Owners of private pools want leaves, acorns, grit and silt off the floor without brushing or netting by hand. Many already have a booster pump with its own wall outlet. They need a pressure-side pool cleaner: a self-moving machine that runs on that pump's water alone, wanders over the floor, collects debris in a bag and stirs up the fine silt in corners for the pool's own filter.

The owner lowers it in, starts the pump and leaves it for about three hours. It must stand upright again after toppling off a step. It must keep its catch when the pump stops. The bag must come off and empty without tools, and the owner must be able to adjust how the cleaner wanders. It lives in chlorinated water, sand and sun, and is hauled out by its feed hose.

The feed hose is supplied separately. It ends in a G 3/8 male stud, 12 mm long, that seals on its face.

| Subject | Target or limit |
|---|---|
| Volume | 100,000 a year |
| Water at the cleaner | 1.9 to 2.2 bar working, 2.6 bar peak, at most 70 L/min |
| Deepest water | 3 m |
| Shallowest water, bag covered | 0.7 m |
| Length, without what trails freely | 550 mm |
| Width, to pass behind ladders | 250 mm |
| Dry mass, without feed hose | 3 kg |
| Rolling speed | at least 0.2 m/s |
| Debris to swallow | up to 20 mm |
| Pull at the water inlet | 60 N upward, rearward or sideways |
| Water temperature | 5 to 45 °C |
| Factory cost | at most €40 |

# The design

**What the pool asks**

At 0.2 m/s the cleaner rolls 2,160 m in three hours. With a mouth about 0.1 m wide it sweeps some 216 m², enough to cross a 50 m² floor four times at random. Nothing needs to steer.

There are three load cases: 2.6 bar in every water passage, 60 N at the inlet, and tyre grip. Flooded and under water, I estimate a weight of 0.47 kg, or 4.6 N. At a friction of 0.6 the tyres slip at 2.8 N, so on tyres of 86 mm radius the drive never needs more than 0.24 N·m.

**Getting from water to wheels**

1. *Three wheels.* Three always stand on an uneven floor. A fourth would add a wheel, two bearings and another drive, against the €40 limit.

2. *170 mm tyres on a 240 mm wheelbase.* Tyres of 220 mm in the same proportions need a 310 mm base. With 160 mm of float behind the rear axle that makes 580 mm, over the limit. A 120 mm tyre cannot hold the ring gear of decision 4.

3. *A turbine on a cross shaft.* A 3 mm jet pushes the vanes with about 1.9 N at a radius of 32 mm, which is 0.06 N·m at stall; I count on 0.05 running. Fixed straight to a wheel, that would stall against 0.24 N·m.

4. *One gear step inside the wheel rims.* Ten teeth cut on the shaft drive 166 teeth moulded in the wheel, 16.6:1. That gives 0.05 × 16.6 = 0.83 N·m, over three times the need. At 30 rpm the speed is 0.27 m/s. The pinions sit inside the rings, behind the right front hub and ahead of the left one, so both wheels turn with the shaft. At stall a pinion carries 0.06 / 0.004 = 15 N. On 6.2 mm of shared tooth width that is about 6 MPa in the acetal.

5. *A rubbing idler for the rear wheel.* A second geared shaft would need its own bearings and gear train. A 78 mm idler, sprung up between the right tyres, costs two small mouldings, a bearing, a spring and their fastenings. The spring lifts it with about 5.6 N. The shallow wedge turns this into 10 N on each tyre, while the rear wheel bears only some 0.9 N on the floor. That tyre therefore slips on the floor first. The arm swings 14°; the tyres take 4° and 10° remain for twigs.

**Lifting leaves without blades**

6. *Two upward jets in an open tube.* An impeller would wind up leaves and block on acorns. Two 4 mm jets give at most 2 × 2 × 0.21 MPa × 12.6 mm² = 10.6 N. Over the 57 mm throat that is 4.1 kPa, enough for 2 m/s after losing two velocity heads. A 20 mm pebble needs about 1 m/s. The intake is 26 mm high, and 28 mm stays clear between the jets' bases.

7. *Chimney and pocket side by side.* A pocket stacked on the chimney would add its own height, about 100 mm, and leave next to no water over the bag at 0.7 m. Beside it, the bag ends at 597 mm. A stitched tape parts the two up to 438 mm, so debris that settles below its top stays in.

**Staying upright and wandering**

8. *Float high, weight low.* The float displaces about 305 cm³ and lifts 2.3 N net. A 235 g steel bar low in the frame, near the rear wheel, keeps that wheel down. More steel would eat into the 3 kg.

9. *A thrust jet on a ball.* The 4.5 mm nozzle tilts 18° each way by hand and changes the path. A 0.9 m sweep hose stirs the silt, and an M6 screw throttles it.

**One frame, one mast**

10. *The frame carries everything.* Axle blocks, shaft bearings and turbine drop into recesses open at the top. The top shell only closes it; the bottom one also forms the intake and the mouth. Service from below starts with two screws. From above it is one screw, once feed hose, bag, float, sweep hose and throttle screw are off.

11. *The mast is tied to the vacuum tube.* Standing alone it would take the 60 N pull on a 239 mm lever at its foot. Tied at 179 to 235 mm over the floor, its weakest free section is the 14 mm neck: 60 N × 44 mm / 198 mm³ = 13 MPa.

12. *Stub axles of glass-filled PBT.* With 60 N of radial load on one wheel, the 10 mm journal, cored for its screw, sees 60 × 12.6 / 94 = 8 MPa at its shoulder.

**Making it at 100,000 a year**

- Body parts: injection-moulded ASA, for sun and chlorine. Walls are mostly 2.2 to 2.5 mm, with draft and rounded inside corners. The top shell is tinted ABS.
- Wheels, turbine and thrust nozzle: moulded acetal, for sliding and gear teeth. One wheel moulding serves three places.
- Axle blocks and swing arm: moulded PBT-GF30. One block, turned over, serves both sides.
- Tyres and wear rings: moulded TPU. Tyres are 1 % under the rim and are stretched on.
- Shaft: 316 stainless bar, turned and hobbed. The hob runs out in a 6.3 mm relief.
- Axle plates: stamped 316. Trim weight: sawn and drilled bar. Idler spring: coiled 304 wire. Throttle screw: headed 316 wire. Shaft sleeves: sawn PVC tube. Scrubber: moulded foam.
- Float: blown HDPE with a welded socket. At 3 m its 3.4 mm wall sees 0.03 × 35 / 3.4 = 0.3 MPa.
- Bag: polyester mesh panels on die-cut tapes.
- Manifold: an open moulding with a welded lid, because no core could leave a closed ring duct.

Bought: nine 10 × 22 × 6 bearings with acetal rings and stainless balls, which run wet; three O-rings; zipper; stainless screws, pins and inserts; clamp and ties.

**Hoses**

There are no cables. A soft 8 × 12 mm hose runs from the mast to the turbine, with barbs that stretch it by a fifth and a tie behind each. The 8.6 × 13.4 mm sweep hose has a snap clamp and carries loose wear rings.

**Assembly**

1. Set the six inserts in the frame; screw on the trim weight.
2. Fit the manifold with its thrust jet, then the spring and swing arm.
3. Pin the turbine on the shaft, add sleeves and bearings, lay the shaft in and screw it down.
4. Fit shaft plate, axle blocks, guards and plates, with the axle screws slack.
5. Fit turbine cover, then mast and tube as one unit, then the bottom shell.
6. Mount wheels and idler. Lever each geared wheel into full mesh, ease it back to three quarters of the tooth depth, tighten and spin.
7. Fit top shell, throttle screw, sweep hose, float and bag. The bag locks with a 45° twist.

**Check against the brief**

- Volume: moulds and dies suit it, but cavities for 300,000 wheels and stations for 200,000 hand-set meshes a year are still to be worked out.
- Flow: orifices of 48 mm² plus 15 mm² for the open sweep outlet, at 21 m/s and a coefficient of 0.8, take 63 L/min. Tapered bores may reach 0.95, or 75 L/min, so 70 isn't assured: measure it, and narrow the thrust nozzle if it is over.
- Pressure, 2.6 bar: the mast's hoop stress is about 0.8 MPa; the manifold weld is to be tested.
- Hose stud: met, G 3/8 thread 13 mm deep.
- Depth, 3 m: met as drawn. At HDPE's long-term modulus of 150 MPa the float's flattest radius, 101 mm, buckles at 1.21 × 150 × (3.4 / 101)² = 0.2 MPa, against 0.03; thin spots from blowing are to be tested.
- Shallow water: met, 597 of 700 mm.
- Length: met, 486 of 550 mm with the float at the end of its travel.
- Width: met, 221 of 250 mm over the wheel screws.
- Mass: met by estimate, 2.5 of 3 kg.
- Speed: 0.27 m/s by estimate, to be tested. The thrust jet's push, up to 6.7 N, exceeds tyre grip and may alter it; if the tyres skid, its bore must shrink.
- Debris, 20 mm: passages met, lifting to be tested.
- Pull, 60 N: 13 MPa in the mast's neck, or 23 MPa with a notch factor of 1.7 at its fillet, is half of ASA's yield; the tube's feet and screws are to be tested.
- Temperature: seals and press fits are to be tested at 5 and 45 °C.
- Chlorine, sand and sun: life isn't shown. Acetal and the ABS shell need ageing tests, bearings and gears a run in sand; the spring must become 316, as 304 pits in pool water.
- Righting after a fall: on its side, the float's 2.3 N × 265 mm lifts the other 6.9 N only if that centres under 88 mm. Work this out, then test; a higher centre needs a larger float.
- Keeping the catch: missed, since only what settles below the tape's top is held, just 0.3 L of the bag's 0.8 L, and debris above it can fall back. Before release the bag connector needs a flap that drops shut when the pump stops, to be tested with leaves and 20 mm debris for the lift it costs and for what still drops out. The model still lacks this flap.
- Bag without tools: met, a twist and a zipper.
- Adjusting the path: met, the nozzle and float are set by hand.
- Cost: not costed; quotes to set against the €40 are needed. The idler, shared mouldings and tapping screws serve it.

Trade-offs, the first three still open:

- The belly runs 8 mm over the floor, so it touches at sharp floor breaks and domed drains. If it hangs there in tests, the belly must rise.
- The bag stores only about 0.8 L behind its chimney. Ask the buyer what three hours bring in.
- With the float at its stem's end, the rear wheel keeps only about 55 g; if it lifts in the water, the stem must be shorter.
- The gear mesh is set by hand.

design.py (build123d, millimetres) builds the pieces and their assembly, and ends with product, the parts list, where each made piece names the folder of its shop programs. Its other words: bodies: what moves as one, the first standing still; joins: how the copies of a body hold; joints: a tree, each at 0 in the pose drawn; holds_by: the pair that keeps a setting, or hand, or load; stops: copies that meet at the end of a range; couples: gears, screws, belts and cables; rolls: how it runs on the floor; springs: their two ends; order: each copy with the way it comes from, and how far; show: about six seconds of the product at work; comes_out: pulls right out; slack: loose by nature, but captive; along: threaded on before the wire is fixed; tube: a soft hose that may be pinched shut; yearly: how many are made in a year; spec: the ratings, loads, sizes and flows of such a product; drives: what moves each axis; tolerances: datums, sizes and fits that matter, by piece. Part 1 of 3:

FILE: design.py
"""Pressure-side pool cleaner: three wheels, water turbine, two venturi jets, filter bag and sweep hose.

X is forward, Y left, Z up. Frame, shells and manifold are drawn where they stand; the other pieces about their own axes.
"""
from bisect import bisect
from functools import cache
from itertools import accumulate
from math import acos, asin, cos, degrees, exp, hypot, pi, prod, radians, sin, sqrt, tan

from build123d import *


ADD, CUT, KEEP = Mode.ADD, Mode.SUBTRACT, Mode.INTERSECT
DRAFT, BORE_DRAFT = 1.0, 0.6
WALL = 2.5
FILLET, RIB_FILLET = 1.2, 0.6  # inside corners of the mouldings: half a wall, and a quarter at ribs, bosses and seats
PILOT, CLEAR, BOSS = 2.8, 3.9, 7.4  # for ST3.5 screws for plastics
EAR = 3.0  # what a body screw clamps
PRESS = 0.08  # what a seat in plastic is smaller than its pin or bearing

# Wheels. A face is measured outward from the middle plane.
TYRE_R, TYRE_W, TREAD, LIP_T, LIP_R = 85, 25, 2.1, 2.9, 76.5
RIM_R, RIM_W, WEB = TYRE_R - TREAD, TYRE_W - 2 * LIP_T, 2.5
TYRE_STRETCH = 0.01  # its seat is that much smaller than the rim; once on, its tread stands 0.8 further out
AXLE_Z, WHEELBASE, WHEEL_FACE = TYRE_R, 240, 105
BEARING_BORE, BEARING_D, BEARING_W, RACE_IN, RACE_OUT = 10, 22, 6, 14, 18  # 6900 size
SEAT_D, JOURNAL_D, NECK_D = BEARING_D - PRESS, BEARING_BORE - 0.03, 13.5
HUB_D, HUB_L, OUTER_SEAT = 27, 22, 9
LAND_D, LAND_Z = 19, (BEARING_W - HUB_L - OUTER_SEAT) / 2  # the bore between the two bearings, which nothing touches, and its middle, where the wheel is gated
STUB_END = WHEEL_FACE - OUTER_SEAT + BEARING_W + 0.3
CAP_D, CAP_BOSS, CAP_FLOOR = 27, 3.8, 1.2  # the wheel screw's head
SHANK_D, SHANK_PITCH, SHANK_L, HEX_FLATS, HEX_H = 4.8, 1.6, 16, 8, 3.8  # ISO 1479 ST4.8
STUB_PILOT, STUB_MOUTH = 4.2, 1.6
BIG_FIN = [(52, 31), (58, 13), (60, -7), (55, -23), (47, -29), (35, -27), (24, -20), (18, -10), (30, -1), (43, 13)]
SMALL_FIN = [(0, -34), (16, -42), (32, -49), (26, -57), (13, -61), (1, -57), (-4, -45)]
FIN_H = 0.7

# Gears: a pinion on each end of the shaft runs inside a wheel's ring.
MODULE, PINION_TEETH, RING_TEETH, SHIFT, PRESSURE, BACKLASH, TOOTH_W = 0.8, 10, 166, 0.25, 20, 0.24, 7.5
RATIO = RING_TEETH / PINION_TEETH
CENTRES = MODULE * (RING_TEETH - PINION_TEETH) / 2
FRONT_X, REAR_X = WHEELBASE / 2, -WHEELBASE / 2
SHAFT_X = FRONT_X - CENTRES
LEFT_X = SHAFT_X - CENTRES
SHAFT_D, SHAFT_END, PINION_L = 10, 92, 7.5
RELIEF_D, RELIEF_L, LEAD_IN = 6.3, 6.5, 0.4  # the hob runs out in the relief

# Idler and swing axle
IDLER_R, IDLER_W, IDLER_FACE, IDLER_RIBS, NIP = 39, 20, 105.5, 90, 0.1
IDLER_Z = AXLE_Z - sqrt((TYRE_R + IDLER_R - NIP) ** 2 - FRONT_X ** 2)
IDLER_SEAT = 93  # inner face of its bearing
PIVOT_X, PIVOT_D, SPRING_X, SWING = -44, 5, -66, 14  # the stretched tyres take 4 degrees of the swing, and 10 are left for twigs
PIVOT_SLOT = 1.2  # the arm floats that far along its length, so that the idler bears on both tyres alike
ARM_IN, ARM_OUT, ARM_H, SPRING_PAD = 60, 73, 16, 2
SPRING_D, SPRING_WIRE, SPRING_COILS, SPRING_FREE = 10, 0.9, 9, 48

# Frame
SIDE, SKIRT_Z, DECK, SEAM, CORNER = 77, 62, 95, 102, 8
OUTLINE = [(158, -SIDE), (93, SIDE), (-57, SIDE), (-165, -48), (-165, -SIDE)]
UNDER = DECK - WALL
TUBE_X, MAST_X, POST_X, POST_Z = -28, -96, 30, 160
THROAT, TUBE_SPIGOT, FOOT_R, TOE = 57, 61.8, 46, 5.5
FEET = [(FOOT_R * cos(radians(a)), FOOT_R * sin(radians(a))) for a in (0, 120, 240)]
MAST_EARS = [(11, 18.5), (-11, -18.5)]
MAST_SPIGOT, MAST_SPIGOT_L = 18.4, 2.5  # centres the foot over its seal
BLOCK_H, BLOCK_IN, BLOCK_OUT, BLOCK_FRONT, BLOCK_REAR = 16, 63.4, 75.8, 8, -26
BLOCK_MID, BLOCK_SCREWS, PLATE_T, STAR_T = (BLOCK_IN + BLOCK_OUT) / 2, (-1, -17), 1.2, 0.8
RECESS_Z, RECESS_IN, RECESS_FRONT, RECESS_REAR = AXLE_Z - BLOCK_H / 2, 62, 12, -30.5
INSERT_HOLE, INSERT_L, INSERT_BOSS = 5.6, 8, 11.4  # set flush from above, in a hole that runs through
AXLES = [(FRONT_X, -1), (REAR_X, -1), (LEFT_X, 1)]
BLOCK_GUIDES, GUIDE_W = (BLOCK_FRONT - 4, BLOCK_REAR + 4), 2  # the two ribs beside each geared block
HOUSING_R, HOUSING_IN, HOUSING_OUT, HOUSING_SCREW, SHAFT_SEAT = 13.5, 66, 76, 19.5, 74
HOUSING_MID, STRAP, CHANNEL_R, SHAFT_HOLE = (HOUSING_IN + HOUSING_OUT) / 2, 24, 10.2, 11.5
TURBINE_Y, TURBINE_R, TURBINE_W, VANES, WELL_R, WELL_W = -40, 39, 20, 12, 41.5, 24
TURBINE_HUB, HUB_RIGHT, HUB_LEFT, CROSS_PIN = 17, 11.5, 21, 16
PIN_D, PIN_L, PIN_CLEAR = 3, 16, 3.3  # an ISO 8750 spring pin grips the drilled shaft, and drives the hub without straining it
COVER_EARS = [(22, 19.5), (-21, -19.5), (-50, 0)]
COVER_ENDS = (WELL_R + WALL + 0.5, -sqrt((WELL_R + WALL) ** 2 - (DECK - AXLE_Z) ** 2) - 0.2)  # of its nest on the deck
JET_X, ORIFICE, ELBOW_SEAT, ELBOW_RISE = 32, 3, 42, 8.5  # above the shaft
PLATE_SCREWS, SHAFT_PLATE_T = [(-HOUSING_SCREW, 59.5), (HOUSING_SCREW, 59.5)], 2.2
VENTS = [(-41, -3, 46, 56), (-60, -48, 46, 56), (14, 25, 61, 71), (-52, -40, 61, 71)]
NOSE_VENTS, NOSE_VENT_D = [(122, -40), (90, 30)], 10
WEIGHT_AT, WEIGHT_SIZE, WEIGHT_PITCH, WEIGHT_HOLE, WEIGHT_Z = (-117, -46), (60, 25, 20), 40, 4, 81
WEIGHT_SCREWS = [(WEIGHT_AT[0] + k * WEIGHT_PITCH / 2, WEIGHT_AT[1]) for k in (-1, 1)]
BOTTOM_SCREWS, BOTTOM_SEAT, FLOOR_Z, MOUTH_D = [(20, 54), (-72, -47)], 77, 8, 96
TUNNEL_Z, TUNNEL_W, TUNNEL_FLARE, TUNNEL_SIDE = 26, 72, 7, 27  # the intake from the nose to the mouth: roof, width at the mouth, and two angles
BOTTOM_INSET = [62, 3, 5, 80, 3]  # of the floor: front, left, rear diagonal, rear, right

# Manifold and thrust jet
MANIFOLD_Z, DUCT_H, TOWER_Z, TOWER_R, LID_T, RING_R, DUCT_WALL = 32, 14, 57, 13, 2.2, 41.5, 2.2
MANIFOLD_SCREWS = [(-74, 23), (-74, -23)]
WELD_FLANGE, DIRECTOR_W, DIRECTOR_H, TONGUE_H, SPLITTER = 1.8, 0.8, 0.3, 1, 1.8
SPIGOT_D, GLAND_D, GLAND_L = 14, 17.2, 2.8  # they squeeze an O-ring 13.5 x 2 by 19 %
GLAND_LEAD, LEAD_ANGLE = 2, 15  # the mouth is wider than the free ring
GLAND_Z, SPIGOT_TOP = TOWER_Z + GLAND_LEAD, TOWER_Z + 9
VENTURI_Y, VENTURI_D, VENTURI_Z = 20.5, 4, 60
THRUST_Z, BALL_X, BALL_D, THRUST_BORE, NOZZLE_REACH, SOCKET_D, THRUST_AIM = 45, -119, 14, 4.5, 19, 20, 18

# Top shell
SHELL_WALL, COLLAR_Z, COLLAR_R, COLLAR_HOLE, COLLAR_SLOPE = 2.2, 177, 44.5, 82, 3.2
CROWN, SHOULDERS = 139, [44, 18, 10, 12, 22]  # the run of each side's shoulder
BULGES = [(64, -42, 72, 19, 16), (40, 58, 85, 27, 11), (-135, -45, 62, 26, 11)]  # over the turbine, left fender, rear fender: x, y, half length, half width, height
RIDGE = [(-28, 180, 43), (10, 180, 40), (30, 172, 35), (65, 158, 26), (100, 152, 16), (150, 148, 9)]  # x, height, half width
COWL = (-72, 134, 88, 38, 42)  # round the mast: x, z, half length, half width, height
SLOT_W, WELL_D = 27, 10  # the slot runs out at the rear

# Vacuum tube and bag connector. Heights from the floor.
TUBE_R, TUBE_RIM, TUBE_WALL = 40, 235, 2.4
TUBE_FLARE = [(31.1, 108), (33.4, 135), (37.6, 175), (39.7, 205)]  # radius, height
LUG_R, LUG_H, LUG_ARC, TWIST, CATCH_R = 36.2, 6, 36, 45, 37.2
LOCK_R, LOCK_TOP, LOCK_KEY = TUBE_R - TUBE_WALL / 2, -0.5, (4, 2)  # the lock ring's rebate, its top, and the width and height of its key
CLICK, CLICK_RAMP = 0.3, 20  # the click rib springs tube and spigot that far a side, and gives at 0.5 N m
FLANGE_T, RING_TOP, CUFF_R, CLOTH = 4.4, 271, 38, 0.5
TAB_X, TAB_END, TAB_LOW, TAB_HIGH, TAB_Z = 18, 26.5, 187, 228, (179, TUBE_RIM)  # from the mast's axis, and heights of the two screws
BRACKET_END, BRACKET_FACE, BRACKET_RIB = MAST_X - TUBE_X + 10.6, 10, 2

# Feed mast, float and tail outlet
MAST_D, MAST_SHOULDER, MAST_NECK, MAST_END, MAST_TOP = 20.5, 290, 14, 320, 336
STEM_Z, STEM_D, STEM_L, RIB_START, RIB_PITCH = 265, 13, 70, 42, 3.3
FLOAT_L, FLOAT_D, FLOAT_WALL, FLOAT_GAP, LEAST_GAP = 119, 70, 3.4, 14, 13
SOCKET_L = STEM_L - MAST_D / 2 - LEAST_GAP
TAIL_Z, TAIL_BORE, TAIL_SEAT, TAIL_BARB = 217.5, 4.6, 27, 18
THROTTLE_X, THROTTLE_BOSS, THROTTLE_L, THROTTLE_OPEN, KNOB_D, KNOB_H = -15.5, 12.5, 24, 2, 11, 7
THROTTLE_TIP, THROTTLE_NOSE, THROTTLE_THREAD = 4.4, 3.6, 1.1  # the round tip that closes the bore, and how near its axis the boss's thread ends
M6, TAP_DRILL, TAP_LEAD = 6, 5, 1.6  # the boss is tapped, where the screw could form its own thread
BRANCH_Z, BRANCH_SEAT, BARB_L, FEED_D, FEED_BORE = 120, 14, 12, 12, 8
FEED_SHANK, FEED_BARB = 8.5, 9.7  # the hose is stretched by a fifth over the barb, and tied behind it

# Sweep hose: the corners of its path, and (leg, distance along it) for what rides on it
HOSE_D, HOSE_BORE, HOSE_RIBS = 13.4, 8.6, 14
TAIL = [(MAST_X - TAIL_SEAT, 0, TAIL_Z), (-178, 0, TAIL_Z), (-220, -68, 57), (-194, -223, 55), (-191, -224, 92), (-304, 55, 82), (-348, 95, 70), (-367, -78, 121)]
TAIL_BENDS = [42, 30, 17, 17, 26, 26]
COLLAR_L, COLLAR_D, WEAR_D, WEAR_W = 21, 18, 31, 7.6
COLLARS, WEAR_RINGS = [(2, 81), (2, 129), (4, 30), (4, 78), (6, 95)], [(2, 113), (4, 46), (6, 119)]
TIP_L, TIP_D, NOZZLE_L, NOZZLE_D, FINGER_L, SCRUBBER_L, SCRUBBER_D = 22, 17, 71, 21, 25, 63, 46
NOZZLE_VENTS, VENT_D, CATCH_W = (28, 46), 5, 3

# Bag, in its own plane: along it from the tube's axis, and height
BAG_YAW, NECK_Z, BINDING_T, BINDING_W, HEM_W, HEM_T, BAND_ARC = 16, 312, 1, 11, 10, 1, 359.5
BAG_FRONT = [(45, 317), (44, 371), (40, 425), (30, 470), (19, 515), (3, 549), (-13, 573), (-35, 588), (-65, 595), (-106, 596), (-153, 597)]
BAG_REAR = [(-153, 596.8), (-158, 543), (-158, 464), (-153, 384), (-147, 358)]
BAG_BOTTOM = [(-147, 346), (-126, 346), (-104, 342), (-74, 333), (-40, 319)]
BAG_THROAT = [(-31, 329), (-30, 380), (-31, 438)]  # the seam that parts the chimney from the pocket behind it
CHIMNEY = [(NECK_Z, 38, -38, 38), (340, 38, -37, 36), (380, 37, -35, 34), (430, 32, -35, 32), (475, 22, -41, 30), (515, 10, -50, 25), (545, -4, -58, 17), (566, -20, -62, 8)]  # height, front, rear, half width
CHAMBER = [  # front point, rear point, half width at four places from the front
    ((-39, 323), (-141, 355), (0, 0, 0, 0)), ((-39, 348), (-145, 372), (8, 12, 13, 9)), ((-38, 380), (-149, 400), (13, 21, 23, 16)),
    ((-37, 425), (-152, 435), (12, 19, 22, 17)), ((-18, 470), (-153, 472), (11, 14, 19, 18)), ((2, 512), (-154, 512), (17, 19, 21, 17)),
    ((-3, 548), (-153, 548), (16, 21, 18, 13)), ((-21, 574), (-151, 574), (10, 13, 11, 8)), ((-52, 590), (-149, 592), (0, 0, 0, 0))]


# ---------------------------------------------------------------- sketches and small features

def lean(height, angle=DRAFT):
    """What a drafted face moves over a height."""
    return abs(height) * tan(radians(angle))


def sketch(points, plane=Plane.XY):
    """A closed outline on a plane; a third number rounds that corner."""
    corners = [plane.from_local_coords((p[0], p[1])) for p in points]
    face = Face(Wire.make_polygon(corners))
    for p, corner in zip(points, corners):
        if len(p) > 2 and p[2] > 0:
            face = face.fillet_2d(p[2], [min(face.vertices(), key=lambda v: (Vector(v) - corner).length)])
    return face


def box(x0, x1, y0, y1):
    """The corners of a rectangle, anticlockwise."""
    (x0, x1), (y0, y1) = sorted((x0, x1)), sorted((y0, y1))
    return [(x0, y0), (x1, y0), (x1, y1), (x0, y1)]


def strip(a, b, width):
    """The corners of a strip from a to b."""
    run = hypot(b[0] - a[0], b[1] - a[1])
    nx, ny = (a[1] - b[1]) / run * width / 2, (b[0] - a[0]) / run * width / 2
    return [(a[0] - nx, a[1] - ny), (b[0] - nx, b[1] - ny), (b[0] + nx, b[1] + ny), (a[0] + nx, a[1] + ny)]


def sides(points):
    """Outward normal and distance from the origin of each side of an anticlockwise outline."""
    out = []
    for a, b in zip(points, [*points[1:], points[0]]):
        run = hypot(b[0] - a[0], b[1] - a[1])
        nx, ny = (b[1] - a[1]) / run, (a[0] - b[0]) / run
        out.append((nx, ny, nx * a[0] + ny * a[1]))
    return out


def grown(points, by, corner=0):
    """The outline with its sides moved out, by one size or by one for each side."""
    lines = [(nx, ny, d + (by[k] if isinstance(by, list) else by)) for k, (nx, ny, d) in enumerate(sides(points))]
    return [((d * v - e * y) / (x * v - y * u), (x * e - u * d) / (x * v - y * u), corner) for (x, y, d), (u, v, e) in zip([lines[-1], *lines], lines)]


def drafted(points, z0, z1, grow=0, corner=0, angle=DRAFT, plane=Plane.XY):
    """The two ends of a prism that narrows from z0 to z1 (widens, with a negative angle)."""
    less = lean(z1 - z0, angle)
    return [sketch(grown(points, grow - k, corner and corner - k), plane.offset(z)) for z, k in ((z0, 0), (z1, less))]


def pegs(places, d, z0, z1, angle=BORE_DRAFT, mode=ADD, plane=Plane.XY):
    """Bosses or cored holes of diameter d at z0 that narrow toward z1 (widen, with a negative angle)."""
    radii = [d / 2, d / 2 - lean(z1 - z0, angle)][::1 if z1 > z0 else -1]
    with Locations(*[plane.location * Pos(x, y, (z0 + z1) / 2) for x, y in places]):
        if angle:
            Cone(*radii, abs(z1 - z0), mode=mode)
        else:
            Cylinder(d / 2, abs(z1 - z0), mode=mode)


def holes(places, d, z0, z1, plane=Plane.XY):
    """Straight holes."""
    pegs(places, d, z0, z1, 0, CUT, plane)


def notches(part, select=Select.LAST):
    """The sharp inside corners that a part's last feature made, or all that it has."""
    meeting = {edge: [] for edge in part.edges(select)}
    for face in part.faces():
        for edge in face.edges():
            if edge in meeting:
                meeting[edge].append((face.normal_at(edge @ 0.5), edge % 0.5))
    pairs = {edge: faces for edge, faces in meeting.items() if len(faces) == 2}
    return ShapeList(edge for edge, ((a, along), (b, _)) in pairs.items() if a.cross(b).dot(along) < -0.1)


def at_height(edges, z):
    """Those edges that lie level at z."""
    return ShapeList(edge for edge in edges if all(abs((edge @ t).Z - z) < 0.01 for t in (0, 0.5, 1)))


def moved(points, x=0, y=0):
    return [(p[0] + x, p[1] + y) for p in points]


def turned(points):
    """The half section (radius, height) of a piece that is round about Z."""
    return sketch(points, Plane.XZ)


def turned_x(points, z=0, x=0):
    """The half section (radius, distance rearward from x) of a part that is round about a line along X."""
    return sketch([(x - p[1], z + p[0], *p[2:]) for p in points], Plane.XZ)


def turned_y(points, x=0, z=0, y=0):
    """The half section (radius, distance to the right from y) of a part that is round about a line along Y."""
    return sketch([(x + p[0], y - p[1], *p[2:]) for p in points], Plane.XY.offset(z))


def turned_z(points, x=0):
    """The half section (radius, height) of a part that is round about an upright line."""
    return turned([(x + p[0], *p[1:]) for p in points])


def along_z(x=0):
    return Axis((x, 0, 0), (0, 0, 1))


def along_x(z=0):
    return Axis((0, 0, z), (1, 0, 0))


def along_y(x=0, z=0):
    return Axis((x, 0, z), (0, 1, 0))


ORIGIN = [(0, 0)]
RIGHT = Plane.XZ  # its heights are distances to the right
REAR = Plane((0, 0, 0), x_dir=(0, -1, 0), z_dir=(-1, 0, 0))  # its heights are distances rearward


def trough(r, y0, y1, top, corner=0):
    """A round-bottomed channel about the Y axis whose four walls open upward; a corner rounds it into its two ends."""
    with BuildPart() as part:
        with BuildSketch(RIGHT):
            with BuildLine():
                rim = r + lean(top)
                ThreePointArc((-r, 0), (0, -r), (r, 0))
                Polyline((r, 0), (rim, top), (-rim, top), (-r, 0))
            make_face()
        extrude(amount=2 * SIDE, both=True)
        loft(drafted(box(-2 * r, 2 * r, y0, y1), top, -r - 1, angle=BORE_DRAFT), ruled=True, mode=KEEP)
        if corner:
            fillet([edge for edge in part.edges() if edge.bounding_box().size.Z > 1], corner)
    return part.part


def basin(points, floor, top, corner):
    """A drafted block that widens upward from its floor, with all its edges rounded but those of its top."""
    block = Solid.make_loft([end.outer_wire() for end in drafted(points, floor, top, corner=corner + 0.2, angle=-DRAFT)], ruled=True)
    return block.fillet(corner, at_height(block.edges(), floor))


# ---------------------------------------------------------------- frame

def recess(x, side, wall=0.0):
    """An axle block's recess, with its wall if one is given."""
    plan = box(x + RECESS_REAR - wall, x + RECESS_FRONT + wall, side * (RECESS_IN - wall), side * (SIDE + 8))
    return basin(plan, RECESS_Z - wall, UNDER + 1.5 if wall else SEAM + 1, FILLET + wall)


def shaft_ways(wall=0.0):
    """Shaft channel, turbine well and bearing seats, with their walls if one is given."""
    top = (UNDER + 1.5 if wall else SEAM + 1) - AXLE_Z
    ways = [trough(CHANNEL_R + wall, -HOUSING_MID, HOUSING_MID, top), trough(WELL_R + wall, TURBINE_Y - WELL_W / 2 - wall, TURBINE_Y + WELL_W / 2 + wall, top, FILLET + wall)]
    ways += [trough(HOUSING_R + 0.15 + wall, side * (HOUSING_IN - 0.6 - wall), side * (SIDE + 8), top, RIB_FILLET + wall / 4) for side in (-1, 1)]
    return [Pos(SHAFT_X, 0, AXLE_Z) * way for way in ways]


def idler_notch():
    """Lets the idler's stub rise as the tyres wear."""
    return drafted(box(-10.5, 10.5, -SIDE - 2, WALL + 2 - SIDE), SKIRT_Z - 1, SKIRT_Z + 5, angle=3)


INSERTS = [(x + dx, side * BLOCK_MID) for x, side in AXLES for dx in BLOCK_SCREWS]
HOUSING_SCREWS = [(SHAFT_X + dx, side * HOUSING_MID) for side in (-1, 1) for dx in (-HOUSING_SCREW, HOUSING_SCREW)]
TUBE_SCREWS, MAST_SCREWS = moved(FEET, TUBE_X), moved(MAST_EARS, MAST_X)
COVER_SCREWS, SHAFT_PLATE_SCREWS = moved(COVER_EARS, SHAFT_X, TURBINE_Y), moved(PLATE_SCREWS, SHAFT_X)
SPRING_AT = (SPRING_X, -(ARM_IN + ARM_OUT) / 2)
SPRING_Z = IDLER_Z + SPRING_PAD
STOP_PEG, PEG_ROOT, PEG_TIP, PEG_LEAN = 18, 6.8, 3, 1.75  # the frame's peg; the diameters of the arm's, and how far its tip stands back
ARM_PEG = (UNDER - STOP_PEG - IDLER_Z - (PIVOT_X - SPRING_X + PEG_LEAN + PEG_TIP / 2) * sin(radians(SWING))) / cos(radians(SWING)) - SPRING_PAD


@cache
def make_frame():
    deck_screws = TUBE_SCREWS + MAST_SCREWS + COVER_SCREWS + SHAFT_PLATE_SCREWS
    boss_z = DECK - 12
    with BuildPart() as part:
        # Skirt, deck and rim
        loft(drafted(OUTLINE, SKIRT_Z, SEAM, corner=CORNER), ruled=True)
        loft(drafted(OUTLINE, SKIRT_Z, UNDER, -WALL, CORNER - WALL), ruled=True, mode=CUT)
        fillet(notches(part), 1.5)
        loft(drafted(OUTLINE, SEAM, DECK, -WALL - lean(SEAM - SKIRT_Z), CORNER - WALL), ruled=True, mode=CUT)
        fillet(notches(part), FILLET)
        # Walls of the recesses and of the shaft's ways; they end inside the skirt
        within = extrude(sketch(box(-2 * WHEELBASE, 2 * WHEELBASE, 1.5 - SIDE, SIDE - 1.5)), SEAM, mode=Mode.PRIVATE)
        channel, well, *seats = shaft_ways(WALL)
        add([wall & within for wall in (*(recess(x, side, WALL) for x, side in AXLES), well, *seats)])
        fillet(notches(part), FILLET)
        add(channel)
        fillet(notches(part), 1)
        # Bosses that hang from the deck
        bosses = []
        for x, y in INSERTS:
            half, out = INSERT_BOSS / 2, y / BLOCK_MID
            bosses += [drafted(box(x - half, x + half, y - half * out, y + (half + 0.1) * out), RECESS_Z - 1, RECESS_Z - INSERT_L - 1.5, corner=3)]
        for x, y in HOUSING_SCREWS:
            away, out = (x - SHAFT_X) / HOUSING_SCREW, y / HOUSING_MID
            bosses += [drafted(box(x - 5 * away, x + 3.5 * away, y - 3.5 * out, y + 4.2 * out), UNDER + 1, boss_z + 1, corner=1.5)]
        add([loft(ends, ruled=True, mode=Mode.PRIVATE) for ends in bosses])
        for places, d, z in ((deck_screws, BOSS, boss_z), (WEIGHT_SCREWS, BOSS, WEIGHT_Z), (BOTTOM_SCREWS, BOSS + 0.3, BOTTOM_SEAT), (MANIFOLD_SCREWS, 9.4, MANIFOLD_Z + EAR)):
            pegs(places, d, UNDER + 1, z)
        fillet(notches(part, Select.ALL), RIB_FILLET)
        # Throat and downpipe, each with a collar round its seat
        for x, collar, step, d, end in ((TUBE_X, TUBE_SPIGOT + 2 * WALL, DECK - 6.5, THROAT + 6, MANIFOLD_Z + DUCT_H + 0.5), (MAST_X, MAST_SPIGOT + 2 * WALL, UNDER - MAST_SPIGOT_L, 22, TOWER_Z)):
            outside = [(collar / 2, UNDER + 1), (collar / 2 - 0.05, step, 1), (d / 2, step - (collar - d) / 2, 1), (d / 2 - lean(UNDER - end, BORE_DRAFT), end)]
            revolve(turned_z([(0, UNDER + 1), *outside, (0, end)], x), along_z(x))
            fillet(notches(part), FILLET)
        for ear in MAST_SCREWS:
            loft(drafted(strip((MAST_X, 0), ear, 2), UNDER + 1, boss_z + 1), ruled=True)
        # Lugs of the swing axle, and its spring's peg
        loft(drafted(box(PIVOT_X - 7, PIVOT_X + 7, -SIDE, WALL + 0.1 - SIDE), SKIRT_Z, IDLER_Z - 7, angle=BORE_DRAFT), ruled=True)
        loft(drafted(box(PIVOT_X - 8, PIVOT_X + 8, 0.1 - ARM_IN, 3.7 - ARM_IN), UNDER + 1, IDLER_Z - 7, angle=BORE_DRAFT), ruled=True)
        fillet(notches(part), FILLET)
        loft(drafted(box(PIVOT_X - 1.2, PIVOT_X + 1.2, 2 - ARM_IN, 9 - ARM_IN), UNDER + 1, SKIRT_Z, angle=BORE_DRAFT), ruled=True)
        fillet(notches(part).sort_by(SortBy.LENGTH)[-2:], RIB_FILLET)
        pegs([SPRING_AT], 7, UNDER + 1, UNDER - STOP_PEG)
        fillet(notches(part), 0.5)  # inside the spring's coils
        # Post for the top shell's screw, with its gussets
        pegs([(POST_X, 0)], 9.6, DECK - 1, POST_Z)
        fillet(notches(part), FILLET)
        for dx, dy in ((0, 1), (0, -1), (1, 0)):
            ends = [sketch(strip((POST_X + 2.5 * dx, 2.5 * dy), (POST_X + r * dx, r * dy), t), Plane.XY.offset(z)) for z, r, t in ((DECK - 1, 11, 2), (DECK + 20, 4, 1.4))]
            loft(ends, ruled=True)
        # Ribs that locate the top shell
        for (nx, ny, d), (x, y) in ((sides(OUTLINE)[k], at) for k, at in ((0, (140, -45)), (0, (103, 50)), (1, (31, SIDE)), (2, (-140, -20)), (4, (-60, -SIDE)), (4, (0, -SIDE)))):
            on = lambda depth: (x + nx * (d - depth - nx * x - ny * y), y + ny * (d - depth - nx * x - ny * y))
            loft(drafted(strip(on(2), on(6), 2), DECK - 1, SEAM - 0.5), ruled=True)
            loft(drafted(strip(on(3.6), on(8), 2.2), DECK - 1, SEAM + 3), ruled=True)
        # Four corners that set the turbine cover over its well
        for end, way in zip(COVER_ENDS, (1, -1)):
            for side in (-1, 1):
                corner = [(0, -7), (1.6, -7), (1.6, 1.6), (-8, 1.6), (-8, 0), (0, 0)]
                extrude(sketch([(SHAFT_X + end + way * x, TURBINE_Y + side * (WELL_W / 2 + WALL + y)) for x, y in corner], Plane.XY.offset(DECK)), 2, dir=(0, 0, 1))
        # Recesses, ways and vents
        add([recess(x, side) for x, side in AXLES], mode=CUT)
        # Against its rib the rear block stands at the right nip; its slots let it be eased back
        block_draft = lean(BLOCK_H / 2)
        ends = [sketch(box(REAR_X + at, REAR_X + RECESS_FRONT + 1, -BLOCK_IN - 2 - less, less - BLOCK_IN - 4.5), Plane.XY.offset(z)) for z, at, less in ((RECESS_Z, BLOCK_FRONT - block_draft, 0), (AXLE_Z, BLOCK_FRONT, 0.15))]
        loft(ends, ruled=True)
        # Each geared block slides into the mesh and out of it along two ribs, which keep its axle square
        for x, side in AXLES[::2]:
            for at in BLOCK_GUIDES:
                loft(drafted(strip((x + at, side * (RECESS_IN - 1)), (x + at, side * (BLOCK_IN + block_draft)), GUIDE_W), RECESS_Z, AXLE_Z), ruled=True)
        add(shaft_ways(), mode=CUT)
        loft(idler_notch(), ruled=True, mode=CUT)
        for side in (-1, 1):
            loft(drafted(box(SHAFT_X - STRAP - 0.6, SHAFT_X + STRAP + 0.6, side * HOUSING_IN, side * (SIDE + 3)), DECK, SEAM + 1, angle=-DRAFT), ruled=True, mode=CUT)
        loft(drafted(box(SHAFT_X - 20, SHAFT_X + 4, TURBINE_Y - 9, TURBINE_Y + 9), AXLE_Z - 30, AXLE_Z - 50, angle=3), ruled=True, mode=CUT)  # exhaust
        for vent in VENTS:
            extrude(sketch(grown(box(*vent), 0, 1), Plane.XY.offset(UNDER)), WALL, dir=(0, 0, 1), mode=CUT)
        extrude(sketch([(-66, 46, 1), (-66, 59, 0.8), (-77, 46, 0.8)], Plane.XY.offset(UNDER)), WALL, dir=(0, 0, 1), mode=CUT)
        holes(NOSE_VENTS, NOSE_VENT_D, UNDER, DECK)  # let the air out of the nose, ahead of the shaft's channel
        # Water passages
        seat = TUBE_SPIGOT / 2 + 0.15
        revolve(turned_z([(0, DECK - 4.2), (seat, DECK - 4.2, RIB_FILLET), (seat + 0.06, DECK - 0.6), (seat + 0.66, DECK), (0, DECK)], TUBE_X), along_z(TUBE_X), mode=CUT)
        pegs([(TUBE_X, 0)], THROAT, DECK - 4.2, MANIFOLD_Z, -BORE_DRAFT, CUT)
        pegs([(MAST_X, 0)], SPIGOT_D, DECK - 18, DECK, -BORE_DRAFT, CUT)
        pegs([(MAST_X, 0)], SPIGOT_D, DECK - 18, TOWER_Z, -BORE_DRAFT, CUT)
        pegs([(MAST_X, 0)], MAST_SPIGOT + 0.2, DECK - MAST_SPIGOT_L - 0.3, DECK, -3, CUT)
        # The manifold's O-ring enters its gland over a cone with rounded edges, to ISO 3601-2
        gland, mouth, roof = GLAND_D / 2, GLAND_D / 2 + lean(GLAND_LEAD, LEAD_ANGLE), GLAND_Z + GLAND_L
        revolve(turned_z([(0, TOWER_Z - 1), (mouth + 1, TOWER_Z - 1), (mouth + 1, TOWER_Z), (mouth, TOWER_Z, 0.3), (gland, GLAND_Z, 1), (gland, roof, 0.3), (0, roof)], MAST_X), along_z(MAST_X), mode=CUT)
        # Screw holes and cores
        for places, z in ((deck_screws + HOUSING_SCREWS, boss_z), (WEIGHT_SCREWS, WEIGHT_Z), (BOTTOM_SCREWS, BOTTOM_SEAT)):
            pegs(places, PILOT + 0.15, z, DECK, mode=CUT)
        holes(INSERTS, INSERT_HOLE, RECESS_Z - INSERT_L - 2, RECESS_Z)
        pegs(MANIFOLD_SCREWS, PILOT + 0.15, MANIFOLD_Z, MANIFOLD_Z + 14, mode=CUT)
        pegs(MANIFOLD_SCREWS, 5.4, DECK, MANIFOLD_Z + 16, mode=CUT)
        pegs([(POST_X, 0)], PILOT + 0.1, POST_Z, POST_Z - 12, mode=CUT)
        pegs([(POST_X, 0)], 5.4, UNDER, POST_Z - 14, mode=CUT)
        pegs([SPRING_AT], 3.2, DECK, UNDER - STOP_PEG + 2.5, mode=CUT)
        holes([(PIVOT_X, IDLER_Z)], PIVOT_D + 0.15, ARM_IN - 5, SIDE + 1, RIGHT)
    return part.part


@cache
def make_trim_weight():
    """It hangs under the float, so that all three wheels bear on the pool's floor wherever the float is set."""
    with BuildPart() as part:
        Box(*WEIGHT_SIZE, align=(Align.CENTER, Align.CENTER, Align.MAX))
        with GridLocations(WEIGHT_PITCH, 0, 2, 1):
            Hole(WEIGHT_HOLE / 2)
    return part.part


# ---------------------------------------------------------------- shells

def between(rows, x):
    """The values of a table at x, on a smooth curve."""
    weights = [exp(-((x - row[0]) / 24) ** 2) + 1e-12 for row in rows]
    return [sum(w * row[k] for w, row in zip(weights, rows)) / sum(weights) for k in range(1, len(rows[0]))]


def blend(a, b, size):
    """The higher of two surfaces, with a fillet where they cross."""
    return max(a, b) + max(size - abs(a - b), 0) ** 2 / (4 * size)


def shell_height(x, y):
    """The top shell: a crown with three bulges, a nose ridge and a cowl, rounded off to the rim, and the collar rising from it."""
    top = CROWN + sum(rise * exp(-((x - bx) / half_l) ** 4 - ((y - by) / half_w) ** 2) for bx, by, half_l, half_w, rise in BULGES)
    ridge, width = between(RIDGE, x)
    top += max(ridge - top, 0) * exp(-abs(y / width) ** 3.4) / (1 + exp((TUBE_X - x) / 9))
    cx, cz, half_l, half_w, rise = COWL
    top = blend(top, cz + rise * sqrt(max(1 - ((x - cx) / half_l) ** 2 - abs(y / half_w) ** 3, 0)), 6)
    gaps = [min(max(d - lean(SEAM - SKIRT_Z) - nx * x - ny * y, 0) / run, 1) for (nx, ny, d), run in zip(sides(OUTLINE), SHOULDERS)]
    top = SEAM + (top - SEAM) * prod((1 - (1 - gap) ** 2.3) ** (1 / 2.3) for gap in gaps)
    out = hypot(x - TUBE_X, y) - COLLAR_R
    return min(blend(top, COLLAR_Z - COLLAR_SLOPE * out, 12), COLLAR_Z - 0.15 * out)


@cache
def shell_net(spokes=128, rings=30, fine=300):
    """Points on the top shell: spokes from the rim to the collar, each in even steps."""
    rim = drafted(OUTLINE, SKIRT_Z, SEAM, corner=CORNER)[1].outer_wire()
    net, centre = [], Vector(TUBE_X, 0, SEAM)
    for k in range(spokes):
        start = rim.position_at(k / spokes)
        way, run = (centre - start).normalized(), (centre - start).length - COLLAR_R
        line = [start]
        for j in range(1, fine + 1):
            p = start + way * (run * (j / fine) ** 2)
            rise = shell_height(p.X, p.Y) - SEAM
            line.append(p + way * (0.06 * rise * (1 - (j / fine) ** 2)) + Vector(0, 0, rise))  # leaning in, for draft
        length = [0, *accumulate((b - a).length for a, b in zip(line, line[1:]))]
        steps = [(bisect(length, s := length[-1] * j / rings) - 1, s) for j in range(rings)]
        net.append([line[i] + (line[i + 1] - line[i]) * ((s - length[i]) / (length[i + 1] - length[i])) for i, s in steps] + [line[-1]])
    for _ in range(2):  # fairing along the spokes
        net = [[line[0], *((a + b * 2 + c) / 4 for a, b, c in zip(line, line[1:], line[2:])), line[-1]] for line in net]
    return net


@cache
def shell_body(wall=0.0):
    """The top shell as a solid, or with a wall the room inside it."""
    net, rings = shell_net(), []
    last = len(net[0]) - 1
    for j in range(last + 1):
        ring = []
        for k, line in enumerate(net):
            across = net[(k + 2) % len(net)][j] - net[k - 2][j]
            normal = across.cross(line[min(j + 1, last)] - line[max(j - 1, 0)]).normalized()
            p = line[j] - normal * (wall if (net[0][0] - Vector(TUBE_X, 0, SEAM)).cross(net[1][0] - net[0][0]).Z > 0 else -wall)
            if j == 0:
                p = Vector(p.X, p.Y, SEAM - wall / 4)
            if j == last:
                p = Vector(TUBE_X, 0, COLLAR_Z - wall) + Vector(line[j].X - TUBE_X, line[j].Y).normalized() * (COLLAR_R - wall * 0.9)
            ring.append(p)
        rings.append(Wire([Edge.make_spline(ring, periodic=True, parameters=list(range(len(ring) + 1)))]))
    return Solid.make_loft(rings)


def shell_openings():
    """The collar's hole, the mast's slot and the screw's well."""
    with BuildPart() as part:
        pegs([(TUBE_X, 0)], COLLAR_HOLE, COLLAR_Z - 4, COLLAR_Z + 2, -3)
        loft(drafted(box(-160, TUBE_X - 30, -SLOT_W / 2, SLOT_W / 2), SEAM - 1, COLLAR_Z + 2, angle=-2.1), ruled=True)
        pegs([(POST_X, 0)], WELL_D, POST_Z + EAR, COLLAR_Z + 2, -2)
        pegs([(POST_X, 0)], CLEAR, POST_Z - 1, POST_Z + EAR, 0)
    return part.part


@cache
def shell_room():
    with BuildPart() as part:
        add(shell_body(SHELL_WALL))
        pegs([(POST_X, 0)], WELL_D + 2 * SHELL_WALL, POST_Z, COLLAR_Z + 2, -2, CUT)
    return part.part


@cache
def make_top_shell():
    with BuildPart() as part:
        add(shell_body())
        add(shell_room(), mode=CUT, clean=False)
        add(shell_openings(), mode=CUT, clean=False)
    return part.part


def tub(wall=0.0):
    """The two ends of the bottom shell, or with a wall those of the room inside it."""
    height = SKIRT_Z - FLOOR_Z
    level = [wall * hypot(1, inset / height) for inset in BOTTOM_INSET]
    top = grown(OUTLINE, [-w for w in level], CORNER - wall)
    floor = grown(OUTLINE, [-w - inset * (1 - wall / height) for w, inset in zip(level, BOTTOM_INSET)], CORNER - wall)
    return [sketch(top, Plane.XY.offset(SKIRT_Z)), sketch(floor, Plane.XY.offset(FLOOR_Z + wall))]


MOUTH_Z = MANIFOLD_Z - LID_T - 0.5


def bottom_notches():
    """Room for the swing axle and for the thrust jet."""
    return [drafted(box(PIVOT_X - 10, 13, -SIDE - 3, 7 - SIDE), 34, SKIRT_Z + 1, angle=-3), drafted(box(-150, MAST_X - 4, -15.5, 15.5), 28, SKIRT_Z + 1, angle=-3)]


def tunnel(wall=0.0):
    """The two ends of the intake that leads acorns and pebbles from the nose to the mouth, with its wall if one is given."""
    ends = []
    for z in (FLOOR_Z, TUNNEL_Z + wall):
        half = TUNNEL_W / 2 + wall / cos(radians(TUNNEL_SIDE)) - lean(z - FLOOR_Z, TUNNEL_SIDE)
        front = half + lean(FRONT_X - TUBE_X, TUNNEL_FLARE)
        ends.append(sketch([(TUBE_X, -half), (FRONT_X, -front), (FRONT_X, front), (TUBE_X, half)], Plane.XY.offset(z)))
    return ends


def rounded(intake, radius):
    """The intake with the two long edges of its roof rounded."""
    return intake.fillet(radius, at_height(intake.edges(), intake.bounding_box().max.Z).sort_by(SortBy.LENGTH)[-2:])


@cache
def make_bottom_shell():
    mouth = [(MOUTH_D / 2, FLOOR_Z), (THROAT / 2 + 2, FLOOR_Z + 10, 14), (THROAT / 2, MOUTH_Z)]
    with BuildPart() as part:
        loft(tub(), ruled=True)
        room, roof = (loft(ends, ruled=True, mode=Mode.PRIVATE) for ends in (tub(SHELL_WALL), tunnel(SHELL_WALL)))
        add(room - rounded(roof, FILLET + SHELL_WALL), mode=CUT)
        fillet(notches(part), FILLET)
        # Bell mouth and screw bosses
        back = [(MOUTH_D / 2 + 3, FLOOR_Z + 1), (THROAT / 2 + 4.1, FLOOR_Z + 11.6, 12), (THROAT / 2 + SHELL_WALL, MOUTH_Z)]
        revolve(turned(moved([(0, FLOOR_Z + 1)], TUBE_X) + [(TUBE_X + p[0], *p[1:]) for p in back] + [(TUBE_X, MOUTH_Z)]), Axis((TUBE_X, 0, 0), (0, 0, 1)))
        revolve(turned([(TUBE_X, FLOOR_Z)] + [(TUBE_X + p[0], *p[1:]) for p in mouth] + [(TUBE_X, MOUTH_Z)]), Axis((TUBE_X, 0, 0), (0, 0, 1)), mode=CUT)
        add(rounded(loft(tunnel(), ruled=True, mode=Mode.PRIVATE), FILLET), mode=CUT)
        pegs(BOTTOM_SCREWS, 13.8, FLOOR_Z + 1, BOTTOM_SEAT + 2)
        fillet(notches(part), FILLET)
        pegs(BOTTOM_SCREWS, 9.6, FLOOR_Z, BOTTOM_SEAT - EAR, mode=CUT)
        fillet(notches(part), RIB_FILLET)
        holes(BOTTOM_SCREWS, BOSS + 0.3, BOTTOM_SEAT, BOTTOM_SEAT + 2)
        holes(BOTTOM_SCREWS, CLEAR, BOTTOM_SEAT - EAR, BOTTOM_SEAT)
        for notch in bottom_notches():
            loft(notch, ruled=True, mode=CUT)
        # Drains for the turbine's water, beside the intake
        with BuildSketch(Plane.XY.offset(FLOOR_Z)):
            with Locations((SHAFT_X - 14, 16 - SIDE)), GridLocations(0, 9, 1, 2):
                SlotOverall(46, 4.5)
        extrude(amount=SHELL_WALL, mode=CUT)
    return part.part


# ---------------------------------------------------------------- manifold and thrust jet

LOBES = [box(TUBE_X - 6.5, TUBE_X + 6.5, side * (VENTURI_Y - 6.5), side * (THROAT / 2 + 6)) for side in (-1, 1)]
NECK = box(MAST_X, TUBE_X - RING_R + 6, -9.5, 9.5)
THRUST_SEAL, SOCKET_END = -BALL_X - 5.2, -BALL_X + 0.5  # distances rearward
THRUST_HOLE, THRUST_GLAND = 10, 14.6  # the ball squeezes an O-ring 11 x 2 by 18 %


def manifold_body(wall=0.0, angle=DRAFT, up_to=TOWER_Z):
    """Ring duct, jet lobes, neck and tower as a solid, or with a wall the water in them."""
    top, tower = (min(z - wall, up_to) for z in (MANIFOLD_Z + DUCT_H, TOWER_Z))
    with BuildPart() as part:
        pegs([(TUBE_X, 0)], 2 * (RING_R - wall), MANIFOLD_Z, top, angle)
        if not wall:
            fillet(at_height(part.edges(), top), FILLET + DUCT_WALL)
        pegs([(TUBE_X, 0)], THROAT + 2 * wall, MANIFOLD_Z, top, -angle, CUT)
        for lobe in LOBES:
            loft(drafted(lobe, MANIFOLD_Z, top, -wall, 6 - wall, angle), ruled=True)
        loft(drafted(NECK, MANIFOLD_Z, top, -wall, angle=angle), ruled=True)
        pegs([(MAST_X, 0)], 2 * (TOWER_R - wall), MANIFOLD_Z, tower, angle)
        loft(drafted(box(-THRUST_SEAL, MAST_X, -12, 12), MANIFOLD_Z, tower, -wall, 2.7 - wall, angle), ruled=True)
    return part.part


def manifold_plan(wall=0.0):
    """The manifold's underside; with a wall, the water's."""
    return manifold_body(wall).faces().sort_by(Axis.Z)[0]


def manifold_flange(rear=-THRUST_SEAL):
    """The weld's flange and the two screw ears, in plan."""
    x, y = MANIFOLD_SCREWS[0]
    with BuildSketch() as plan:
        with Locations((TUBE_X, 0)):
            Circle(RING_R + WELD_FLANGE)
        with Locations((MAST_X, 0)):
            Circle(TOWER_R + WELD_FLANGE)
        with Locations((x, 0)):
            SlotCenterToCenter(2 * y, 12, rotation=90)
        add(sketch(box(x, TUBE_X - 30, -y - 6, y + 6)))
        add(sketch(box(rear, x, -12 - WELD_FLANGE, 12 + WELD_FLANGE)))
        with Locations((TUBE_X, 0)):
            Circle(RING_R - 1, mode=CUT)
    return Pos(0, 0, MANIFOLD_Z) * plan.sketch


SPLITTERS = [(MAST_X + 6.5, TUBE_X - RING_R - 3), (MAST_X - 12, MAST_X - 6.5)]  # two webs tie the lid to the roof, ahead of the inlet and behind it


def splitters():
    """The webs, where the water's room leaves them."""
    webs = [Solid.make_loft([end.outer_wire() for end in drafted(box(*span, -SPLITTER / 2, SPLITTER / 2), MANIFOLD_Z, TOWER_Z, angle=-BORE_DRAFT)], ruled=True) for span in SPLITTERS]
    return [web & manifold_body(DUCT_WALL / 2) for web in webs]


@cache
def make_manifold():
    jets = [(TUBE_X, side * VENTURI_Y) for side in (-1, 1)]
    with BuildPart() as part:
        add(manifold_body())
        fillet(notches(part, Select.ALL).filter_by(lambda edge: edge.bounding_box().size.Z > 1), 1.6)
        extrude(manifold_flange(-THRUST_SEAL - WELD_FLANGE), EAR, dir=(0, 0, 1))
        fillet(at_height(notches(part), MANIFOLD_Z + EAR), FILLET)
        split(bisect_by=Plane.YZ.offset(-THRUST_SEAL))  # the thrust cap leaves no room for a flange at the rear
        # The spigot's shoulder holds the O-ring up in its gland, past the lead-in
        spigot, shoulder = SPIGOT_D / 2, GLAND_D / 2 - 0.2
        revolve(turned_z([(0, TOWER_Z), (shoulder + 0.02, TOWER_Z), (shoulder, GLAND_Z, 0.2), (spigot, GLAND_Z, 0.3), (spigot - 0.05, SPIGOT_TOP - 1.5, 1), (spigot - 0.45, SPIGOT_TOP), (0, SPIGOT_TOP)], MAST_X), along_z(MAST_X))
        pegs(jets, 9.4, MANIFOLD_Z + DUCT_H, VENTURI_Z, 4)
        fillet(notches(part), FILLET)
        # Socket of the thrust jet
        r = SOCKET_D / 2
        revolve(turned_x([(0, THRUST_SEAL - 1), (r + 0.08, THRUST_SEAL - 1), (r - 0.04, SOCKET_END - 0.6), (r - 0.6, SOCKET_END), (0, SOCKET_END)], THRUST_Z), along_x(THRUST_Z))
        add(manifold_body(DUCT_WALL), mode=CUT)
        fillet([edge for z in (MANIFOLD_Z + DUCT_H, TOWER_Z) for edge in at_height(notches(part), z - DUCT_WALL)], FILLET)
        add(splitters())
        pegs([(MAST_X, 0)], 10.4, TOWER_Z - DUCT_WALL, SPIGOT_TOP, mode=CUT)
        pegs(jets, 6.2, MANIFOLD_Z + DUCT_H - DUCT_WALL, VENTURI_Z - 2, degrees((6.2 - VENTURI_D) / 2 / (VENTURI_Z - 2 - MANIFOLD_Z - DUCT_H + DUCT_WALL)), CUT)
        holes(jets, VENTURI_D, VENTURI_Z - 3, VENTURI_Z)
        revolve(turned_x([(0, THRUST_SEAL - 4), (THRUST_HOLE / 2, THRUST_SEAL - 4), (THRUST_HOLE / 2, THRUST_SEAL), (THRUST_GLAND / 2, THRUST_SEAL), (THRUST_GLAND / 2 + 0.1, SOCKET_END - 0.6), (THRUST_GLAND / 2 + 0.5, SOCKET_END), (0, SOCKET_END)], THRUST_Z), along_x(THRUST_Z), mode=CUT)
        holes(MANIFOLD_SCREWS, CLEAR, MANIFOLD_Z, MANIFOLD_Z + EAR)
    return part.part


@cache
def make_manifold_lid():
    """Welded by ultrasound, and clamped by the manifold's two screws."""
    top = Plane.XY.offset(MANIFOLD_Z)
    webs = [box(*span, -SPLITTER / 2, SPLITTER / 2) for span in SPLITTERS]
    with BuildPart() as part:
        extrude([manifold_plan(), *manifold_flange().faces()], LID_T, dir=(0, 0, -1))
        # The tongue stands in the duct and sets the lid; the gap beside it takes the melt
        extrude(manifold_plan(DUCT_WALL + 0.15), TONGUE_H, dir=(0, 0, 1))
        extrude([sketch(grown(web, 0.15), top) for web in webs], TONGUE_H, dir=(0, 0, 1), mode=CUT)
        # Energy directors, ridges of 90 degrees under the walls and the webs, as moulded: they melt away in the weld
        crest = MANIFOLD_Z + DIRECTOR_H
        add(manifold_body((DUCT_WALL - DIRECTOR_W) / 2, 45, crest) - manifold_body((DUCT_WALL + DIRECTOR_W) / 2, -45, crest))
        for web in webs:
            loft(drafted(web, MANIFOLD_Z, crest, (DIRECTOR_W - SPLITTER) / 2, angle=45), ruled=True)
        holes(MANIFOLD_SCREWS, CLEAR, MANIFOLD_Z - LID_T, MANIFOLD_Z)
    return part.part


GATE_FLAT = BALL_D / 2 - 0.2  # keeps the gate's scar off the seat


@cache
def make_thrust_nozzle():
    r, tube, length = BALL_D / 2, 4, NOZZLE_REACH
    with BuildPart() as part:
        Sphere(r)
        split(bisect_by=Plane.YZ.offset(GATE_FLAT), keep=Keep.BOTTOM)
        revolve(turned([(0, 0), (tube, 0), (tube - 0.3, length, 0.8), (0, length)]), Axis.Z)
        revolve(turned([(0, -r), (3.4, -r), (3.15, 0), (THRUST_BORE / 2 + 0.2, 7), (THRUST_BORE / 2, length), (0, length)]), Axis.Z, mode=CUT)
    return part.part


CAP_SKIRT, CAP_LIP, CAP_LIP_T = 4.8, 6.7, 2  # the nozzle meets the lip at the end of its aim

@cache
def make_thrust_cap():
    """Drawn about the ball's centre and cemented on the socket; its cone holds the ball against the O-ring, and its lip stops the nozzle before the ball's mouth reaches that ring."""
    r, seat, floor = SOCKET_D / 2, BALL_D / 2 + 0.02, SOCKET_END + BALL_X
    cone = lambda z: (seat - z * sin(radians(22))) / cos(radians(22))
    bore, less = cone(3.2), lean(CAP_LIP - 3.2, BORE_DRAFT)
    lip = [(bore + CAP_LIP_T, 3.2, RIB_FILLET), (bore + CAP_LIP_T - less, CAP_LIP, RIB_FILLET), (bore - less, CAP_LIP)]
    with BuildPart() as part:
        revolve(turned([(r + 0.09, -CAP_SKIRT), (r + 2.4, -CAP_SKIRT), (r + 2.2, 3.2, 1.2), *lip, (bore, 3.2), (cone(floor), floor), (r, floor, 0.5)]), Axis.Z)
    return part.part


# ---------------------------------------------------------------- vacuum tube, mast and float

def tube_section(wall=0.0):
    """Half section of the tube as a solid, or with a wall that of its bore."""
    spigot = TUBE_SPIGOT / 2
    flange = [(spigot - 0.1, -4, 0.8), (spigot, 0, RIB_FILLET), (spigot + 3, 0), (spigot + 3, FOOT_T - 0.6), (spigot, FOOT_T + 0.4, 2 * FILLET)]  # blends the feet into the wall
    foot = [(THROAT / 2, -4)] if wall else flange
    flare = [(r - wall, z - DECK, 150) for r, z in TUBE_FLARE]
    return turned([(0, -4), *foot, *flare, (TUBE_R - wall, TUBE_RIM - DECK), (0, TUBE_RIM - DECK)])


def lugs(section):
    """Two opposite bayonet lugs of a section (radius, height)."""
    return [Solid.revolve(sketch(section, Plane.XZ.rotated((0, 0, turn - LUG_ARC / 2))), LUG_ARC, Axis.Z) for turn in (90, 270)]


def wedge(z, reach):
    """All that lies above a foot's top face, which falls away from the parting for draft."""
    return sketch([(-reach, z - lean(reach, BORE_DRAFT)), (0, z), (reach, z - lean(reach, BORE_DRAFT)), (reach, z + 5), (-reach, z + 5)], Plane.YZ)


FOOT_T, MAST_FOOT = EAR + 0.3, 4.2
INDEX = box(-0.7, 0.7, -6, -0.5)
ARROW = [(10, -13), (19, -11), (26, -8), (27.5, -10.5), (30.5, -3), (24, -3.5), (25, -5.5), (18, -9), (10, -11.5)]


def bracket_room():
    """The two ends of the hollow on the left of the tube's bracket."""
    low, high = TAB_Z[0] - DECK + BRACKET_RIB + 0.5, TAB_Z[1] - DECK - BRACKET_RIB
    r, z = TUBE_FLARE[-1]
    plan = [(BRACKET_END - 10, low), (1.2 - TUBE_R, low), (-r - 0.7, z - DECK), (-TUBE_R - 0.7, high), (BRACKET_END - 10, high)]
    return drafted(plan, BRACKET_FACE - EAR, 0, corner=1.5, angle=-3, plane=RIGHT)


def lock_key(play=0.0):
    """The two ends of the tooth that turns the lock ring's lugs to the sides."""
    half, height = LOCK_KEY[0] / 2 + play, LOCK_KEY[1] + play
    return drafted(box(-TUBE_R - 1, 5 - TUBE_R, -half, half), -LUG_H, height - LUG_H, angle=5)


def lock_seat():
    """The rebate in the tube's rim, which is z = 0."""
    with BuildPart() as part:
        revolve(turned([(0, 0), (LOCK_R, 0), (LOCK_R - lean(LUG_H, BORE_DRAFT), -LUG_H, 0.4), (0, -LUG_H)]), Axis.Z)
        loft(lock_key(), ruled=True, mode=CUT)
    return part.part


@cache
def make_lock_ring():
    """Cemented in the tube's rim, which is z = 0: it carries the bayonet's lugs, under which the tube's own core cannot reach"""
    bore, top, less = TUBE_R - TUBE_WALL, LOCK_TOP, lean(LUG_H + LOCK_TOP, BORE_DRAFT)
    with BuildPart() as part:
        revolve(turned([(bore - less, -LUG_H), (LOCK_R - 0.04 - less, -LUG_H, 0.5), (LOCK_R - 0.04, top), (bore, top)]), Axis.Z)
        add(lugs([(LUG_R + less, top - 1), (LUG_R + 1, top), (bore + 0.5, top), (bore + 0.5, -LUG_H), (LUG_R, -LUG_H)]))
        loft(lock_key(0.1), ruled=True, mode=CUT)
    return part.part


@cache
def make_vacuum_tube():
    rim, screw_x = TUBE_RIM - DECK, MAST_X - TUBE_X + TAB_X
    low, high = [(screw_x, TAB_LOW - DECK)], [(screw_x, TAB_HIGH - DECK)]
    with BuildPart() as part:
        # Three feet
        with BuildSketch():
            add(sketch([(28, -13), (FOOT_R + TOE, -4.5, 3), (FOOT_R + TOE, 4.5, 3), (28, 13)]))
            for side in (-1, 1):
                x, y = FEET[1]
                add(sketch([(x - 7, side * 8), (x - 6, side * (y + TOE), 5), (x + 6, side * (y + TOE), 5), (-4, side * 28)][::-side]))
        extrude(amount=FOOT_T + 1)
        extrude(wedge(FOOT_T, 60), 60, both=True, mode=CUT)
        revolve(tube_section(), Axis.Z)
        # Bracket for the mast's tab
        extrude(sketch(box(BRACKET_END, -30, TAB_Z[0] - DECK, rim), RIGHT), BRACKET_FACE, taper=BORE_DRAFT)
        fillet([edge for edge in notches(part) if edge.center().Y < 1 - BRACKET_FACE], FILLET)
        room = loft(bracket_room(), ruled=True, mode=Mode.PRIVATE)
        add(room.fillet(FILLET, room.faces().sort_by(Axis.Y)[0].edges()), mode=CUT)
        pegs(high, BOSS, BRACKET_FACE - EAR, 0, plane=RIGHT)
        fillet(notches(part), RIB_FILLET)
        for z, x in ((TAB_HIGH, screw_x + 2.5), (TAB_HIGH - 8, BRACKET_END + 1), (TAB_LOW + 8, BRACKET_END + 1)):
            loft(drafted(box(x, -38, z - DECK - 0.9, z - DECK + 0.9), BRACKET_FACE - EAR + 0.5, 0, plane=RIGHT), ruled=True)
        extrude(sketch([(BRACKET_END - 1, -1.8), (BRACKET_END + 1.8, 1), (BRACKET_END - 1, 1)], Plane.XY.offset(TAB_Z[0] - DECK)), rim, dir=(0, 0, 1), mode=CUT)  # clears the fillet of the mast's tab
        # Index and arrow that show how the bag locks
        skin = revolve(turned(box(TUBE_R - 2, TUBE_R + 0.4, rim - 20, rim)), Axis.Z, mode=Mode.PRIVATE)
        add([extrude(sketch(moved(mark, 0, rim), RIGHT), TUBE_R + 1, dir=(0, -1, 0), mode=Mode.PRIVATE) & skin for mark in (INDEX, ARROW)])
        revolve(tube_section(TUBE_WALL), Axis.Z, mode=CUT)
        add(Pos(0, 0, rim) * lock_seat(), mode=CUT)
        holes(high, PILOT, 0, BRACKET_FACE, RIGHT)
        holes(low, CLEAR, 0, BRACKET_FACE, RIGHT)
        holes(FEET, CLEAR, 0, FOOT_T + 1)
    return part.part


def barb(start, length, r, crest):
    """A hose spigot's outline from its root to its tip."""
    return [(r, start), (r, start + length - 6), (crest, start + length - 6), (r - 0.4, start + length)]


MAST_GROOVE = (10.2, 12.9, 1.5)  # an O-ring 20 x 2 is stretched by 2 % on its inner wall, and stays there
MAST_BORE, MAST_WAIST = 15.4, 272  # the bore at the foot, and where the two cores meet
